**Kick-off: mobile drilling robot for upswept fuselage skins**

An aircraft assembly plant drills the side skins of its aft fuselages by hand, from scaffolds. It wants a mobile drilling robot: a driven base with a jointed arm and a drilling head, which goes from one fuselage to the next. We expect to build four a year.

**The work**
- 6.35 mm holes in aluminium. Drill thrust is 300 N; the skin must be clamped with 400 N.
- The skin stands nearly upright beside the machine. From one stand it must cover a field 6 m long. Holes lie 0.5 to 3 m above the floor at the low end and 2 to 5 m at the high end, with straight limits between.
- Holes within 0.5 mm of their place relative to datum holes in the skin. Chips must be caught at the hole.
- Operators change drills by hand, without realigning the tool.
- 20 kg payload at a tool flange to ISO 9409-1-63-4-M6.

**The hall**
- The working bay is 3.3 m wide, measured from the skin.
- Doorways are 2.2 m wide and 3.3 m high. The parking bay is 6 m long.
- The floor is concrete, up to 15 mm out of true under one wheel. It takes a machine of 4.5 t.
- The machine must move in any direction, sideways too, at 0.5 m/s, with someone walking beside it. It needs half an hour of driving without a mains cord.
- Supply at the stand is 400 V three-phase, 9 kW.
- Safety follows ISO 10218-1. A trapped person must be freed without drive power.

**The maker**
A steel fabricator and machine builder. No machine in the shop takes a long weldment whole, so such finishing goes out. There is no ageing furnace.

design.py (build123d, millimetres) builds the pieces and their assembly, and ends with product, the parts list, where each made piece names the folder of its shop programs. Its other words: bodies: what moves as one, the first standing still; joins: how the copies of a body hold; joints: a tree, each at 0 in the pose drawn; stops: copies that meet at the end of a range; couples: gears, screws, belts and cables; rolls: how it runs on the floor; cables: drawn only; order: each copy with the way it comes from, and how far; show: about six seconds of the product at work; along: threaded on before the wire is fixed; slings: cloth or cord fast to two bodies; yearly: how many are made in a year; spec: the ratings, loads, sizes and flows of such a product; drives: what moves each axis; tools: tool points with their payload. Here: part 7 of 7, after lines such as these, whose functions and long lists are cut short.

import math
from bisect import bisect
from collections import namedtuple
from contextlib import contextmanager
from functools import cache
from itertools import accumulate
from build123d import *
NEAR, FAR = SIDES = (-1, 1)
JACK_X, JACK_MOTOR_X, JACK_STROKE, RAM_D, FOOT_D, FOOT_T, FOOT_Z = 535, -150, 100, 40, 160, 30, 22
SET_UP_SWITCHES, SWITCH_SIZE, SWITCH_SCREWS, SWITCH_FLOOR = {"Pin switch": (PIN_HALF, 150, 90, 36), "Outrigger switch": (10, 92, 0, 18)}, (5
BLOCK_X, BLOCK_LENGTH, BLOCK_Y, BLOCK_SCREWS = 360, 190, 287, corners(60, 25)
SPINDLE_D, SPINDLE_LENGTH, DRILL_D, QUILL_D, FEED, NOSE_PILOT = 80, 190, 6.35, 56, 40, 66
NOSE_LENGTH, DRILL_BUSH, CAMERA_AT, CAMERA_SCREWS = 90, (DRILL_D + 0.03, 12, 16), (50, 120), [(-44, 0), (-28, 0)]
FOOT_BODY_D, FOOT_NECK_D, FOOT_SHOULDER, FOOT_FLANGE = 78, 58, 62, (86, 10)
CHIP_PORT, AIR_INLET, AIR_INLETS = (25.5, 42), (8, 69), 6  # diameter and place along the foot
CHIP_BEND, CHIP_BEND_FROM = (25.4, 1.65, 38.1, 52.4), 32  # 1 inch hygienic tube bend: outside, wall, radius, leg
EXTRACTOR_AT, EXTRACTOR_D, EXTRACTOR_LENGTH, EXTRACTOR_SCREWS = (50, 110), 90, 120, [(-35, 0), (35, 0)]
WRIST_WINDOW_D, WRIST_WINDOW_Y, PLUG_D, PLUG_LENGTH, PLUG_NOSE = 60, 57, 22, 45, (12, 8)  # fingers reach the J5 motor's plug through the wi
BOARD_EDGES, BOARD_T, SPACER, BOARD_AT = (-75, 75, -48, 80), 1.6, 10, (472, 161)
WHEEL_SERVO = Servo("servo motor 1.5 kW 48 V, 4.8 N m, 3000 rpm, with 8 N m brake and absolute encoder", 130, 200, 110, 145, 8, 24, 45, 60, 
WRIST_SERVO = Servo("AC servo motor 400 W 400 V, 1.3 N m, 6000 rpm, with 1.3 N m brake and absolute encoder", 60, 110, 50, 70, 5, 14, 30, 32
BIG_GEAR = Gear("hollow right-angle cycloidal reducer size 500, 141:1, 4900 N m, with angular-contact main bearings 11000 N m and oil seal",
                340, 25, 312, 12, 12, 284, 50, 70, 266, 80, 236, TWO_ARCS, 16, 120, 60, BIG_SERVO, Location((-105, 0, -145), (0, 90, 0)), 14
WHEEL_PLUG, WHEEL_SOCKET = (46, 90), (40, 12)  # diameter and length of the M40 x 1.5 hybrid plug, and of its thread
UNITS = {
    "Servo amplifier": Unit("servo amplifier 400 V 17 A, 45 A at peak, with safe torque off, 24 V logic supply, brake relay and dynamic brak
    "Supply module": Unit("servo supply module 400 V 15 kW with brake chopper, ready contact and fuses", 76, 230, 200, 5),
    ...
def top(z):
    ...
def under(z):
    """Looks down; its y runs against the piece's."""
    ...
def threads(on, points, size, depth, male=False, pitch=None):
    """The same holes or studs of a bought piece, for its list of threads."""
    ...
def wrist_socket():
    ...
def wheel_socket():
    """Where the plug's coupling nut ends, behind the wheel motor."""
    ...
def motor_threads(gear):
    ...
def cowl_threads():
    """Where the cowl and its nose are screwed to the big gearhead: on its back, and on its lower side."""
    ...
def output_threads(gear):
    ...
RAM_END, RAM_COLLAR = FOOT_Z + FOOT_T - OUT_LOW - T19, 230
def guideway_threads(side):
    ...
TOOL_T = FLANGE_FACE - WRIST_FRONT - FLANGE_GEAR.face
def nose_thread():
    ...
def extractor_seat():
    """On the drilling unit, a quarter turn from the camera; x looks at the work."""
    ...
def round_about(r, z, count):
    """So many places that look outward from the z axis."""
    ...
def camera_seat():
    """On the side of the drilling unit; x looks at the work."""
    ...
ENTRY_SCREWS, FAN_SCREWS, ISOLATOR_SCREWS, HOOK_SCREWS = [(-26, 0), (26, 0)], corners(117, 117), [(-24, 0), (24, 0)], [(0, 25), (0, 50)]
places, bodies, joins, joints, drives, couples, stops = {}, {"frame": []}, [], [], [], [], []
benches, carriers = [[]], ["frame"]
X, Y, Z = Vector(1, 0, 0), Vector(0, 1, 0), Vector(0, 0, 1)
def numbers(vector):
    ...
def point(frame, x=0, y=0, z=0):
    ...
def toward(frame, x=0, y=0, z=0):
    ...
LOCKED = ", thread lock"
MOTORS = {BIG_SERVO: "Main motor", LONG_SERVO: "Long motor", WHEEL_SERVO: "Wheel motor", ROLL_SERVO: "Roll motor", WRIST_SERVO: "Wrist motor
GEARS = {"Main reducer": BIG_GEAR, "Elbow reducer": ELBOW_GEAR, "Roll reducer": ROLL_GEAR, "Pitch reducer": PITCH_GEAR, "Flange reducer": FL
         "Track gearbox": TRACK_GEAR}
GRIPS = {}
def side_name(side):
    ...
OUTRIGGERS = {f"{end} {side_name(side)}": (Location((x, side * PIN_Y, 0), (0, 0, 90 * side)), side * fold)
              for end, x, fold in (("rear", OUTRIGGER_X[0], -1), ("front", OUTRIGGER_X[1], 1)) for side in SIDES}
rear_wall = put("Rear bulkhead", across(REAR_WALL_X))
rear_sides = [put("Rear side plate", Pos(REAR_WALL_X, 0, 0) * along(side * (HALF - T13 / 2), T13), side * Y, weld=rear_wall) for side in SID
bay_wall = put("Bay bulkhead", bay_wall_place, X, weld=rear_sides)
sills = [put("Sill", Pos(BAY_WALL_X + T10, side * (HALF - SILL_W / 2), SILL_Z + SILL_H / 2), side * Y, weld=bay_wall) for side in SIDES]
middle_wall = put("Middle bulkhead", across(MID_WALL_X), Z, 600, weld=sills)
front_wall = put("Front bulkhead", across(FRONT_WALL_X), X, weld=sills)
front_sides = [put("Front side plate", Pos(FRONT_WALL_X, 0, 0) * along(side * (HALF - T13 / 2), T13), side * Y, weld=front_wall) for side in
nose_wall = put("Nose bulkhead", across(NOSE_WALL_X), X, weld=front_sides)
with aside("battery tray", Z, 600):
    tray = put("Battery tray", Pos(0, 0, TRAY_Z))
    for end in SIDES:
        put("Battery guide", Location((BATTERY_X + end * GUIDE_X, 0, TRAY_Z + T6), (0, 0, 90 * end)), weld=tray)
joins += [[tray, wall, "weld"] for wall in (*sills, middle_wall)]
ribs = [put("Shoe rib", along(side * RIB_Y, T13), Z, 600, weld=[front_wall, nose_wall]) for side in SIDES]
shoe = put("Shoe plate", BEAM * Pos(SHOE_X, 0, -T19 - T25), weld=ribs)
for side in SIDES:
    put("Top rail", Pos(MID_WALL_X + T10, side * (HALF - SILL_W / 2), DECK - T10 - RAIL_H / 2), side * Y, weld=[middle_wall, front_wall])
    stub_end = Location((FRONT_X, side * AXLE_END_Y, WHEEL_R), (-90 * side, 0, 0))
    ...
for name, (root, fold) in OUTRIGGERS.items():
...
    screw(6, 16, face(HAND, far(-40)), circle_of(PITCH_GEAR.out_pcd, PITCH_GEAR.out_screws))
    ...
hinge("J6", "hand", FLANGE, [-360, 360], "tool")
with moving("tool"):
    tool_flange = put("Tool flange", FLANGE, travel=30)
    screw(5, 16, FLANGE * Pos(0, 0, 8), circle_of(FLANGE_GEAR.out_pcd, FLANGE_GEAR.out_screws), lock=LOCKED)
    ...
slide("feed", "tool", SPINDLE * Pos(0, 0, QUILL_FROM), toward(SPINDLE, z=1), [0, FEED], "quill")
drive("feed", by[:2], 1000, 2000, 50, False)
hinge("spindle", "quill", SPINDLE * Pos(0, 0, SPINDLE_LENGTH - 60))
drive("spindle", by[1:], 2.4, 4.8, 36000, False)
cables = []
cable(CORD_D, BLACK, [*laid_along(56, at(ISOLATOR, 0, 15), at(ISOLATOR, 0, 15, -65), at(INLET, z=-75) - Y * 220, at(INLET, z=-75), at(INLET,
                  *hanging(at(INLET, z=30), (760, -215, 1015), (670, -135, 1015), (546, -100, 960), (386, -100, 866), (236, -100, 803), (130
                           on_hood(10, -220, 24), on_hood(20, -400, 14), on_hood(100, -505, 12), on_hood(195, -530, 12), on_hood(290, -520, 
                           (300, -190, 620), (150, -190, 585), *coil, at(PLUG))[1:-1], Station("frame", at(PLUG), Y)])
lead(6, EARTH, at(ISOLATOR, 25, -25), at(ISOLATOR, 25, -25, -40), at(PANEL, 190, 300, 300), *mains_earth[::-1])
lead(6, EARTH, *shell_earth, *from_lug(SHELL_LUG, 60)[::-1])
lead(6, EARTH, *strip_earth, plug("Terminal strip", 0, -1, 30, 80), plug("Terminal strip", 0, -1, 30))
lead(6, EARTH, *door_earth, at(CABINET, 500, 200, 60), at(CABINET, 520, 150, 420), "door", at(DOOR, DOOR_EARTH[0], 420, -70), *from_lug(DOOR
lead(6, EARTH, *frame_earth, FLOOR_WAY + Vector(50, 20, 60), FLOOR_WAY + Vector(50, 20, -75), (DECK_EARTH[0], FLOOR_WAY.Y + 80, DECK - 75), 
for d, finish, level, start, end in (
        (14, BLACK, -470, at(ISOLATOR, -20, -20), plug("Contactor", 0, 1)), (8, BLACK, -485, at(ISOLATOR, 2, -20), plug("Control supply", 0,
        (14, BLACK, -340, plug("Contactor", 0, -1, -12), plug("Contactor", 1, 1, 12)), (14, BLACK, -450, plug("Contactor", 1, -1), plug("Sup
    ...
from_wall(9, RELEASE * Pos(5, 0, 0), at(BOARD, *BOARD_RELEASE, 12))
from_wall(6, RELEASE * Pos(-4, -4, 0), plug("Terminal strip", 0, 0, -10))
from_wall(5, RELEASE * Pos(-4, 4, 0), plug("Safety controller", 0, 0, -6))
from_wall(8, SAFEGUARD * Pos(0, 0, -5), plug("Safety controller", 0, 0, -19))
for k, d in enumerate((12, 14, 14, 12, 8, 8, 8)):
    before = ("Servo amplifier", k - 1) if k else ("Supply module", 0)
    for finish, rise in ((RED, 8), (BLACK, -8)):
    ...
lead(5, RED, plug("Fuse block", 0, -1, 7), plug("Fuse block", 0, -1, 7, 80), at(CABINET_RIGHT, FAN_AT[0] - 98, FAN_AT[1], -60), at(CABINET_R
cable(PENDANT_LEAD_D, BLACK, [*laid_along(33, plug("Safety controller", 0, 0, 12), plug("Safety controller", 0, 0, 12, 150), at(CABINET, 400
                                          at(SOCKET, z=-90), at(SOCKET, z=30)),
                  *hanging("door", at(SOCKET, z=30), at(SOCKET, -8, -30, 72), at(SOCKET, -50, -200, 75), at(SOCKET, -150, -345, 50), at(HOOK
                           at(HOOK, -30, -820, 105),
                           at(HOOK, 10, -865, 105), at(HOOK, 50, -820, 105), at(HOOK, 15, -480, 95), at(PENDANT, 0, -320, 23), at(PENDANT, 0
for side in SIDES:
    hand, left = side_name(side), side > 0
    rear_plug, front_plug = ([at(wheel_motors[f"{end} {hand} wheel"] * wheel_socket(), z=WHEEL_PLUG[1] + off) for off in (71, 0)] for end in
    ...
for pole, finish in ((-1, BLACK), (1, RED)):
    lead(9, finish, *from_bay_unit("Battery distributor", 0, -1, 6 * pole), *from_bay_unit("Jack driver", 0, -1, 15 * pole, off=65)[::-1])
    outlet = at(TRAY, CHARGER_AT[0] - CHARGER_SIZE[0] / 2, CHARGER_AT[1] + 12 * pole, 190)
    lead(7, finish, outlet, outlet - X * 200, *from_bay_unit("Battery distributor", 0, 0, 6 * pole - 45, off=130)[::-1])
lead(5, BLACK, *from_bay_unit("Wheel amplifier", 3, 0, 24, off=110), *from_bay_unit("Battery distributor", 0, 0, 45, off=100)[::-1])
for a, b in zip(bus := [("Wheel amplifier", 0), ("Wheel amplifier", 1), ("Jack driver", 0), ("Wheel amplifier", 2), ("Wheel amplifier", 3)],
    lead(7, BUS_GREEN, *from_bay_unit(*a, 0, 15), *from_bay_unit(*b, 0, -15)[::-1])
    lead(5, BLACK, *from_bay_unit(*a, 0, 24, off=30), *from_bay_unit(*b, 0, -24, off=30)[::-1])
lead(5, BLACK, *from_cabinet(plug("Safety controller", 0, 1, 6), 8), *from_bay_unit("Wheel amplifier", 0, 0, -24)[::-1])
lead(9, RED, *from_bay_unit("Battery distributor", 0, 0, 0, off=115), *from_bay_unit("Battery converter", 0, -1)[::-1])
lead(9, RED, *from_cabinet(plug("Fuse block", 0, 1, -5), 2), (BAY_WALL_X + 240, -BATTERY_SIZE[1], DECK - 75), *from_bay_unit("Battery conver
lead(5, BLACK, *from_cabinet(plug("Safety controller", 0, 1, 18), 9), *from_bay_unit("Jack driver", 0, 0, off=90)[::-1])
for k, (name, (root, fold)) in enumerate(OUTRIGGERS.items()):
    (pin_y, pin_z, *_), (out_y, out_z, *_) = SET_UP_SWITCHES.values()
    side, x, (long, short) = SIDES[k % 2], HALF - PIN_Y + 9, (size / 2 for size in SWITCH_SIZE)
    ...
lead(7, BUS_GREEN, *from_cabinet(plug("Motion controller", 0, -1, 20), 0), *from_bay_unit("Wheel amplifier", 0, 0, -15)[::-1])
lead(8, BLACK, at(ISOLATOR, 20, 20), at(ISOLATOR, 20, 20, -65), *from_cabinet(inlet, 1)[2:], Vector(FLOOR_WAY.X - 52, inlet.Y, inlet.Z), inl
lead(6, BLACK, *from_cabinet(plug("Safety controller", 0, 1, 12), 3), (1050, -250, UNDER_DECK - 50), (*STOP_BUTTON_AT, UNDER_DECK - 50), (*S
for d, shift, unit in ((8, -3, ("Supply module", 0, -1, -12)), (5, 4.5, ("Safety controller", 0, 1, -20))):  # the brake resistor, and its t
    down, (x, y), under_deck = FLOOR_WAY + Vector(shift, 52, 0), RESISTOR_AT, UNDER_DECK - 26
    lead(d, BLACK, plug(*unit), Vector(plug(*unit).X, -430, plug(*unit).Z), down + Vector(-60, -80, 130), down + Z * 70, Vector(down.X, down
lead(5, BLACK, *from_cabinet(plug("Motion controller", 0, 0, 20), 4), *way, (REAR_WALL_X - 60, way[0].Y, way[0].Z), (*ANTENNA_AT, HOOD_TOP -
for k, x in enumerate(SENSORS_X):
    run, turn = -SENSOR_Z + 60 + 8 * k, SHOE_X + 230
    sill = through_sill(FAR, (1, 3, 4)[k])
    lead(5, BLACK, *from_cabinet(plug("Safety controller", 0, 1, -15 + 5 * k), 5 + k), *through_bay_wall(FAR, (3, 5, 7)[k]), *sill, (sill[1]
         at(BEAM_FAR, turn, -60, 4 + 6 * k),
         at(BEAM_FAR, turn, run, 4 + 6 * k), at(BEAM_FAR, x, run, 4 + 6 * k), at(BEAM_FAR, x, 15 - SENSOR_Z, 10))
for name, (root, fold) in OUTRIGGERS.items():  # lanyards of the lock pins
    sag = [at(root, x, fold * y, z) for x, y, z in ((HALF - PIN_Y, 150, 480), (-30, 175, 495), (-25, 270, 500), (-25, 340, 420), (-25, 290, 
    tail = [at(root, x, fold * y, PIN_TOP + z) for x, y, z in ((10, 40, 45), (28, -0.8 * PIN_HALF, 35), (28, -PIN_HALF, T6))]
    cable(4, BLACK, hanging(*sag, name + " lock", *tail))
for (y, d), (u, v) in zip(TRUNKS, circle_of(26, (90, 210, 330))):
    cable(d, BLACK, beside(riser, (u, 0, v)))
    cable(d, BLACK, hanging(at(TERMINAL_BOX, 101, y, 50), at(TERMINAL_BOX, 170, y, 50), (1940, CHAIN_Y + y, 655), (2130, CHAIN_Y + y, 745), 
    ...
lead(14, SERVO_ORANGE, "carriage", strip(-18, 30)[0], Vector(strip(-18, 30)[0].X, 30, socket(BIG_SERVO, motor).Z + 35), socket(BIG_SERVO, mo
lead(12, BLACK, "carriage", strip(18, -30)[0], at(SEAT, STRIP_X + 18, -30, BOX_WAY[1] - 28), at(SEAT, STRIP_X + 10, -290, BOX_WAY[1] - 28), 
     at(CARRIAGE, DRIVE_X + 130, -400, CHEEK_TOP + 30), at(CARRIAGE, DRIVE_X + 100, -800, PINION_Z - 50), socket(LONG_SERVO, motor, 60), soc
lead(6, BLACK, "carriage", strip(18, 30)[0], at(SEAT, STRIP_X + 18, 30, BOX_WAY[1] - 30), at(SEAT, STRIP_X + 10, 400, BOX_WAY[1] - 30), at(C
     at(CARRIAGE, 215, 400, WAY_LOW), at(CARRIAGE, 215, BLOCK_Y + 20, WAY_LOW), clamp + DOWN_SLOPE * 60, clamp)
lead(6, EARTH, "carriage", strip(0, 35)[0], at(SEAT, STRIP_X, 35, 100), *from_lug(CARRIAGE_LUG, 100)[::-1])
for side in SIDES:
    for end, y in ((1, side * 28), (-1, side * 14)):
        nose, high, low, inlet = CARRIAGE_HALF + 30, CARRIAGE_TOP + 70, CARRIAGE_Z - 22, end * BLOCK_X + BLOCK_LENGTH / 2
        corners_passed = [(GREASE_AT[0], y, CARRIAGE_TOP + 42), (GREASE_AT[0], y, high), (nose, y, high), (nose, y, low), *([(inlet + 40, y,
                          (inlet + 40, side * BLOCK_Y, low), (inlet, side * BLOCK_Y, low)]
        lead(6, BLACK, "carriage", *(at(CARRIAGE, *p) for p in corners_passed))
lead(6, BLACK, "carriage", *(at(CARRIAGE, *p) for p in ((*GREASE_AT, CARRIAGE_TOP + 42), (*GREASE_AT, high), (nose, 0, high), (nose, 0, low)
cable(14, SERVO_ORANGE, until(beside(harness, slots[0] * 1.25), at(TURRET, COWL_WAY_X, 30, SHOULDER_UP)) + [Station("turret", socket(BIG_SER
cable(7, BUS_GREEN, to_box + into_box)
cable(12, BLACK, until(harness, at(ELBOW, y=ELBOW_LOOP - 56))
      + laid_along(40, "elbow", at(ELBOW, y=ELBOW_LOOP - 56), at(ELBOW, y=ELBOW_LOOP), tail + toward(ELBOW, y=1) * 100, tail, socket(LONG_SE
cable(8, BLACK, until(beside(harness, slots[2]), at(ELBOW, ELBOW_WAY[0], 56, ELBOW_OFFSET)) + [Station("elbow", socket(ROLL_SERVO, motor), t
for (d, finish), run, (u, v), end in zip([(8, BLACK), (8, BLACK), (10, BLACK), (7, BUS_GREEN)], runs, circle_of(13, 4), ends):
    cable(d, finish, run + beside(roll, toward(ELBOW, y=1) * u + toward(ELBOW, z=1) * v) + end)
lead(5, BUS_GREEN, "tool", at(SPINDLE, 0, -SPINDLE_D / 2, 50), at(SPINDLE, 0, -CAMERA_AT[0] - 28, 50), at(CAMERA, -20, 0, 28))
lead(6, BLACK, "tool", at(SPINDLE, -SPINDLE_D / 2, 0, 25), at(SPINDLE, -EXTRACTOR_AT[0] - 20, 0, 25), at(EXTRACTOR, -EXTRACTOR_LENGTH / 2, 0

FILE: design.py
# ---------------------------------------------------------------- product

CREAM, WHITE, ORANGE, BLUE, BEIGE, GREY = "#e9e3cd paint", "#d3d4d1 paint", "#b0461c paint", "#24439e paint", "#b2ab93 paint", "#77776f paint"
S355, SHEET, ALLOY = "structural steel S355", "mild steel S235", "aluminium 6061-T6"

MADE = [
    (S355, CREAM, ["Rear bulkhead", "Bay bulkhead", "Middle bulkhead", "Front bulkhead", "Nose bulkhead", "Rocker bulkhead", "Rear side plate", "Front side plate", "Sill", "Top rail", "Deck plate",
                   "Anchor block", "Front cap", "Battery tray", "Battery guide", "Battery bar", "Shoe rib", "Shoe plate", "Axle stub", "Stub gusset", "Drive plate", "Hinge lug", "Right hood cheek", "Left hood cheek",
                   "Rocker stop", "Rocker tube", "Rocker sleeve", "Outrigger floor", "Outrigger cheek", "Hinge plate", "Outrigger tip", "Outrigger lid", "Jack foot"]),
    (SHEET, CREAM, ["Rear hood", "Hood hatch"]),
    (SHEET, "zinc steel", ["Mounting panel", "Isolator bracket"]),
    (S355, "zinc steel", ["Rocker pin", "Outrigger pin", "Pin flag", "Rocker flag", "Wrist motor plate"]),
    (S355, "#8c8c8a paint", ["Wheel hub", "Roller tab"]),
    ("alloy steel 42CrMo4", "blackened steel", ["Roller axle"]),
    (ALLOY, "aluminium", ["Roller core", "Tool adapter", "Pressure foot"]),
    ("rubber", "#57585a rubber", ["Roller tread"]),  # hot-cast polyurethane, 92 Shore A
    ("brass C360", "brass", ["Roller retainer"]),
    (S355, "blackened steel", ["Levelling pad", "Stop block"]),
    (S355, WHITE, ["Column foot", "Column pipe", "Foot gusset", "Column head", "Rear head gusset", "Front head gusset", "Beam tube", "Beam cap", "Beam sole", "Beam diaphragm", "Upper saddle",
                   "Lower saddle", "Lifting lug", "Haul lug", "Guideway seat", "Rack seat", "Bracket foot", "Trough bracket"]),
    ("aluminium 6063-T6", "#1b1c1f paint", ["Inner trough wall", "Outer trough wall"]),
    (S355, ORANGE, ["Carriage deck", "Carriage cheek", "Plain cheek", "Wedge side", "Wedge front", "Arm seat"]),
    (SHEET, GREY, ["Chain shelf", "Junction box", "Junction box side", "Junction box front", "Junction box lid", "Pendant hook"]),
    ("cast iron", BLUE, ["Arm base"]),
    ("ductile iron", BLUE, ["Turret"]),  # EN-GJS-500-7
    ("aluminium A356", BLUE, ["Upper arm", "Elbow housing", "Wrist housing"]),
    (S355, BLUE, ["Forearm root", "Forearm tube", "Forearm flange"]),
    (ALLOY, BLUE, ["Wrist body"]),
    ("steel C45", "blackened steel", ["Tool flange", "Foot ring"]),
    ("PA12", BLUE, ["Cowl", "Cowl nose", "Shoulder cover", "Elbow hub cover", "Elbow cover", "Belt cover", "Wrist cover"]),
    (SHEET, BEIGE, ["Cabinet shell", "Cabinet floor", "Cabinet roof", "Cabinet plinth", "Cabinet door", "Door spacer", "Panel rail", "Cabinet front"]),
    ("FR4", "green plastic", ["Brake board"]),
    (S355, CREAM, ["Rear lug rib", "Front lug rib"]),
]
pieces = {name: {"folder": name.lower().replace(" ", "_"), "material": material, "finish": finish} for material, finish, names in MADE for name in names}


def buy(name, what, finish, material, grams, *holes, **more):
    pieces[name] = {"bought": what, "finish": finish, "material": material, "grams": round(grams), **({"threads": [t for hole in holes for t in threads(*hole)]} if holes else {}), **more}


STANDARDS = {"Cap screw": "ISO4762", "Button screw": "ISO7380", "Countersunk screw": "ISO10642", "Hexagon bolt": "ISO4017", "Nut": "ISO4032", "Washer": "ISO7089", "Dowel": "ISO2338",
             "Clinch nut": "CLINCH", "Stud": "ROD"}
pieces.update({name: {"bought": f"{STANDARDS[kind]} {size}"} for name in places for kind, _, size in [name.removesuffix(LOCKED).rpartition(" ")] if kind in STANDARDS})
pieces["Earth stud"] = {"bought": "STUD M5x16"}
SOCKET_THREADS = {WRIST_SERVO: [(wrist_socket(), [(0, 0)], *PLUG_NOSE, False, 1)], WHEEL_SERVO: [(wheel_socket(), [(0, 0)], *WHEEL_SOCKET, True, 1.5)]}
for servo, name in MOTORS.items():
    buy(name, servo.name, "#1d1d20 paint", "steel", 760 * servo.kg, *SOCKET_THREADS.get(servo, []))
    buy(name + " rotor", servo.name, "steel", "steel", 240 * servo.kg)
for name, gear in GEARS.items():
    finish = BLUE if "reducer" in name else "#a9abad paint"
    buy(name, gear.name, finish, "steel", 880 * gear.kg, *([motor_threads(gear)] if gear.servo else []), *(cowl_threads() if gear is BIG_GEAR else []))
    buy(name + " output", gear.name, "steel", "steel", 110 * gear.kg, output_threads(gear))
    buy(name + " input", gear.name, "steel", "steel", 10 * gear.kg)
for name, unit in UNITS.items():
    buy(name, unit.name, "#3a3c40 plastic", "aluminium", 1000 * unit.kg)
for side in SIDES:
    buy(side_name(side).title() + " guideway", f"hardened and ground flat guideway 100 x 25 x 5200, {side_name(side)}", "#77797a paint", "steel", 99000, guideway_threads(side))
JACK = "self-locking worm screw jack actuator 25 kN, Tr40 x 7, 100 mm stroke, with 48 V 600 W gearmotor, brake, encoder and load switch"
SPINDLE_UNIT = ("drilling unit: spindle 1.5 kW 400 V, 6000 rpm, with ER20 collet, in a quill with 48 V 100 W servo ball screw feed, 40 mm, 1 kN, "
                "with encoders, load cell, and a driver with safe torque off and 24 V logic supply")
HINGE_UNIT = "screw-on cabinet hinge 56 x 44"
PENDANT_UNIT = "teach pendant 24 V with screen, stop button and enabling switch"
buy("Screw jack", JACK, "#26272a paint", "steel", 13000)
buy("Jack motor", JACK, "#6a6b6d paint", "steel", 7000)
buy("Jack ram", JACK, "steel", "steel", 2600, (under(RAM_END), [(0, 0)], 12, 28))
buy("Drilling spindle", SPINDLE_UNIT, "#2b2d33 paint", "steel", 4600, nose_thread(), (camera_seat(), CAMERA_SCREWS, 5, 10), (extractor_seat(), EXTRACTOR_SCREWS, 6, 12))
buy("Quill", SPINDLE_UNIT, "steel", "steel", 1300)
buy("Spindle shaft", SPINDLE_UNIT, "steel", "steel", 1000)
buy("Drill bush", "hardened press-in drill bush DIN 179, 6.35 x 12 x 16", "steel", "steel", 10)
buy("Chip bend", "stainless hygienic tube bend 90 degrees, 25.4 x 1.65, with long legs", "steel", "stainless steel 304", 86)
buy("Chip extractor", "chip extractor 48 V 120 W, 30 m3/h at 5 kPa, with twist-off filter cup 0.7 l, lip seal in its snout and a switch that reports the cup full", "#2b2d33 plastic", "PA6", 1300)

buy("Camera", "smart camera 24 V 8 W with laser cross, which finds datum holes and the skin's normal", "#1d1d20 paint", "aluminium", 250)
buy("Motor plug", "keyed hybrid plug 400 V for power, brake and encoder, with M12 x 1 finger coupling", "zinc steel", "brass", 50, (under(0), [(0, 0)], PLUG_NOSE[0], PLUG_NOSE[1] - 0.5, True, 1))
buy("Wheel plug", "keyed hybrid plug 48 V 75 A for power, brake and encoder, with M40 x 1.5 finger coupling", "zinc steel", "brass", 380, (under(0), [(0, 0)], *WHEEL_SOCKET, False, 1.5))
buy("Drill", "cobalt steel twist drill 6.35 x 90", "steel", "steel", 21)
buy("Flanged bush", "oiled bronze flanged bush 1-1/4 x 1-1/2 x 3/4 inch", "bronze", "bronze", 55)
buy("Rocker bush", "oiled bronze flanged bush 50 x 60 x 50", "bronze", "bronze", 330)
buy("Thrust washer", "PTFE-lined bronze thrust washer 66 x 1.5 for a 40 mm shaft, dry running", "bronze", "bronze", 26)
buy("Outer thrust washer", "PTFE-lined bronze thrust washer 30 x 1.5 for a 16 mm shaft, dry running", "bronze", "bronze", 6)
buy("Needle bearing 40", "drawn-cup needle bearing HK4020-2RS, sealed and greased for life", "steel", "steel", 48)
buy("Needle bearing 30", "drawn-cup needle bearing HK3024-2RS, sealed and greased for life", "steel", "steel", 44)
buy("Rack", "hardened and ground rack, module 4, 39 x 39, 300 teeth", "blackened steel", "steel", 38000)
buy("Pinion", "hardened and ground flange pinion, module 4, 25 teeth", "steel", "steel", 1900)
buy("Roller block", "three-roller block for a 25 mm flat guideway, 30 kN, with eccentric rollers and wipers", "#2a2a2c paint", "steel", 11000, (Plane.XY, BLOCK_SCREWS, 12, 24))
buy("Rail clamp", "spring-applied guideway safety clamp 12 kN, 24 V 30 W release", "#2a2a2c paint", "steel", 9000, (Plane.XY, BLOCK_SCREWS, 12, 24))
buy("Buffer", "elastomer buffer 45 x 45 with M10 stud", "black rubber", "rubber", 90, (under(0), [(0, 0)], 10, 16, True))
buy("Track sensor", "inductive limit switch 24 V, 8 mm range", "#e08a1e plastic", "PBT", 70)
for name, (*_, thick) in SET_UP_SWITCHES.items():
    buy(name, f"two-channel inductive safety switch 24 V for wiring in series, 8 mm range, {thick} mm high", "#e08a1e plastic", "PBT", 2 * thick)
buy("Port cap", "blanking cap for a 50 mm hole", "black rubber", "rubber", 130)
buy("Hand hole cap", "blanking cap for a 200 mm hole", "black rubber", "rubber", 800)
buy("Grease block", "progressive grease distributor with nipple and five outlets", "zinc steel", "steel", 900)
buy("Pinion greaser", "felt lubricator for a module 4 pinion, with bracket and hose nipple", "zinc steel", "steel", 600)
buy("Cable chain", "energy chain 260 x 72, pitch 91, radius 300, with end brackets", "#1b1c1f plastic", "PA6", 19000)
buy("Cable coupling", "two keyed 32-way plug couplings 400 V 25 A and a screened 24-way signal coupling, on a bracket", "#1b1c1f plastic", "aluminium", 700)
buy("Mains plug", "five-pin plug 400 V 32 A with earth and cord grip", "#1b1c1f plastic", "PA6", 300)
buy("Pulley", "toothed pulley HTD 5M, 22 teeth, one flange, keyed bore 14", "aluminium", "aluminium", 35)
buy("Toothed belt", "toothed belt HTD 530-5M-15", "black rubber", "rubber", 30)
buy("Tool signal box", "fieldbus input and output module 24 V 5 W", "#1d1d20 plastic", "PBT", 700)
buy("Battery", "lithium iron phosphate battery 48 V 100 Ah with protection, thermistor, fuse and main switch", "#26282a paint", "steel", 48000)
buy("Battery pad", "rubber pad 30 x 25 x 6, self-adhesive", "black rubber", "rubber", 6)
buy("Charger", "battery charger 400 V to 48 V 1.5 kW with fuses", "#6b1f2e paint", "aluminium", 4500)
buy("Terminal box", "cast terminal box with glands, 64 terminals 400 V 32 A and a screened 24-way signal coupling", "#5a2226 paint", "aluminium", 3500)
buy("Stop button", "two-channel emergency stop button 24 V", "#d03a2a plastic", "PC", 220)
buy("Brake release station", "brake release station 24 V 3 A, IP65, with an eight-position key selector and a hold-to-run button", "#cfcfcb plastic", "PC", 450)
buy("Safeguard socket", "flanged 12-pin M23 socket 24 V, IP65, for two channels of guard, two of stop and a reset", "zinc steel", "brass", 110)
for size in (5, 6):
    buy(f"Earth lug M{size}", f"angled ring lug M{size} for a 4 mm2 earth lead, tinned", "zinc steel", "copper", 4)
buy("Antenna", "puck antenna for the radio link", "#4a4a46 plastic", "ASA", 260)
buy("Pendant", PENDANT_UNIT, "#e6e6e4 plastic", "ABS", 950)
buy("Pendant screen", PENDANT_UNIT, "#34363a plastic", "glass", 60)
buy("Isolator", "three-pole isolator switch 400 V 40 A with 25 A fuses, earth terminal and shaft", "grey plastic", "PA6", 350, (Plane.XY, ISOLATOR_SCREWS, 4, 12))
buy("Isolator handle", "door-coupled isolator handle", "#4a1a18 plastic", "PA6", 60)
buy("Cord gland", "flanged cable gland with cord grip, 17 mm", "#cfcfcb plastic", "PA6", 30)
buy("Pendant gland", "flanged cable gland with cord grip, 10 mm", "#cfcfcb plastic", "PA6", 32)
buy("Grommet", "rubber grommet for an 80 mm hole", "black rubber", "rubber", 10)
buy("Small grommet", "rubber grommet for a 50 mm hole", "black rubber", "rubber", 5)
for name, (d, length, _) in GRIPS.items():
    buy(name, f"split rubber cable grip and seal for a {d} mm hole, {name.lower().removesuffix(' grip')} insert", "black rubber", "rubber", 0.0008 * d * d * (length + 3))
buy("Door seal", "hollow EPDM door seal 12 x 22.4, self-adhesive", "black rubber", "rubber", 300)
buy("Lid seal", "EPDM foam seal 12 x 6, self-adhesive", "black rubber", "foam", 10)
buy("Tunnel seal", "EPDM foam seal 8 x 6.5, self-adhesive", "black rubber", "foam", 6)
buy("Brake resistor", "guarded brake resistor 1 kW, 10 kW at peak, IP54, with thermal switch", "zinc steel", "steel", 4000)
buy("Cowl sleeve", "flanged steel spacer sleeve for M6, 9 x 6 under a flange 18 x 1.5", "zinc steel", "steel", 4)
buy("Door hinge", HINGE_UNIT, "#3a3a38 paint", "steel", 50)
buy("Door hinge leaf", HINGE_UNIT, "#3a3a38 paint", "steel", 30)
buy("Fan", "filter fan 24 V 30 W, 250 mm, IP54, 190 m3/h through its outlet filter", "#cfcfcb plastic", "ABS", 2000)
buy("Outlet filter", "outlet filter 250 mm, IP54", "#cfcfcb plastic", "ABS", 500)
buy("Board spacer", "hexagon spacer M3 x 10, male and female", "brass", "brass", 2, (top(SPACER), [(0, 0)], 3, 7), (under(0), [(0, 0)], 3, 6, True))


def depth(joint):
    return 0 if joint["on"] == "frame" else 1 + depth(next(j for j in joints if j["moves"] == joint["on"]))


JACKS_DOWN = {name + " jack": FOOT_Z for name in OUTRIGGERS}

product = {
    "name": "Mobile aerospace drilling robot on an inclined track",
    "yearly": 4,
    "pieces": pieces,
    "bodies": bodies,
    "joins": joins,
    "joints": sorted(joints, key=depth),
    "stops": stops,
    "couples": couples,
    "drives": drives,
    "rolls": {"along": numbers(X), "wheels": wheels},  # it also runs sideways and turns on the spot
    "slings": [[chain, "frame", "carriage"]],  # hinged plastic links that roll between the two, drawn as one piece
    "cables": cables,
    "order": benches[0],
    "tools": [{"on": tool_flange, "at": point(FLANGE, z=TOOL_T), "payload_kg": 20}],
    "show": [
        {"move": {"roll": 500}, "seconds": 1.2},
        {"move": {**JACKS_DOWN, "J2": -40, "J3": -20}, "seconds": 1},
        {"move": {"track": -1300, "J1": -70, "J2": -70, "J3": -10, "J4": 25, "J5": 60}, "seconds": 1.8},
        {"move": {"feed": FEED, "spindle": 3600}, "seconds": 0.6},
        {"move": {"feed": 0, "spindle": 5400}, "seconds": 0.3},
        {"move": {"track": 500, "J1": 30, "J2": -50, "J3": 0, "J4": -60, "J5": 20, "J6": 120}, "seconds": 1.6},
        {"move": {"feed": FEED, "spindle": 9000}, "seconds": 0.6},
    ],
    "spec": {
        "grams": 3500000,
        "volts": 400,
        "watts": 9000,
        "flows": [{"of": "air", "in": point(NOSE * round_about(FOOT_NECK_D / 2 - 2, AIR_INLET[1], AIR_INLETS)[0]), "out": point(BEND, CHIP_BEND[3] - 2, 0, CHIP_BEND[3])}],  # it carries the chips
        "loads": [{"on": drill, "newtons": 300, "way": numbers(toward(SPINDLE, z=-1))},  # thrust of the drill in aluminium
                  {"on": pressure_foot, "newtons": 400, "way": numbers(toward(SPINDLE, z=-1))}],  # clamping force during the cut; the arm presses with the sum of both, 700 N
    },
}
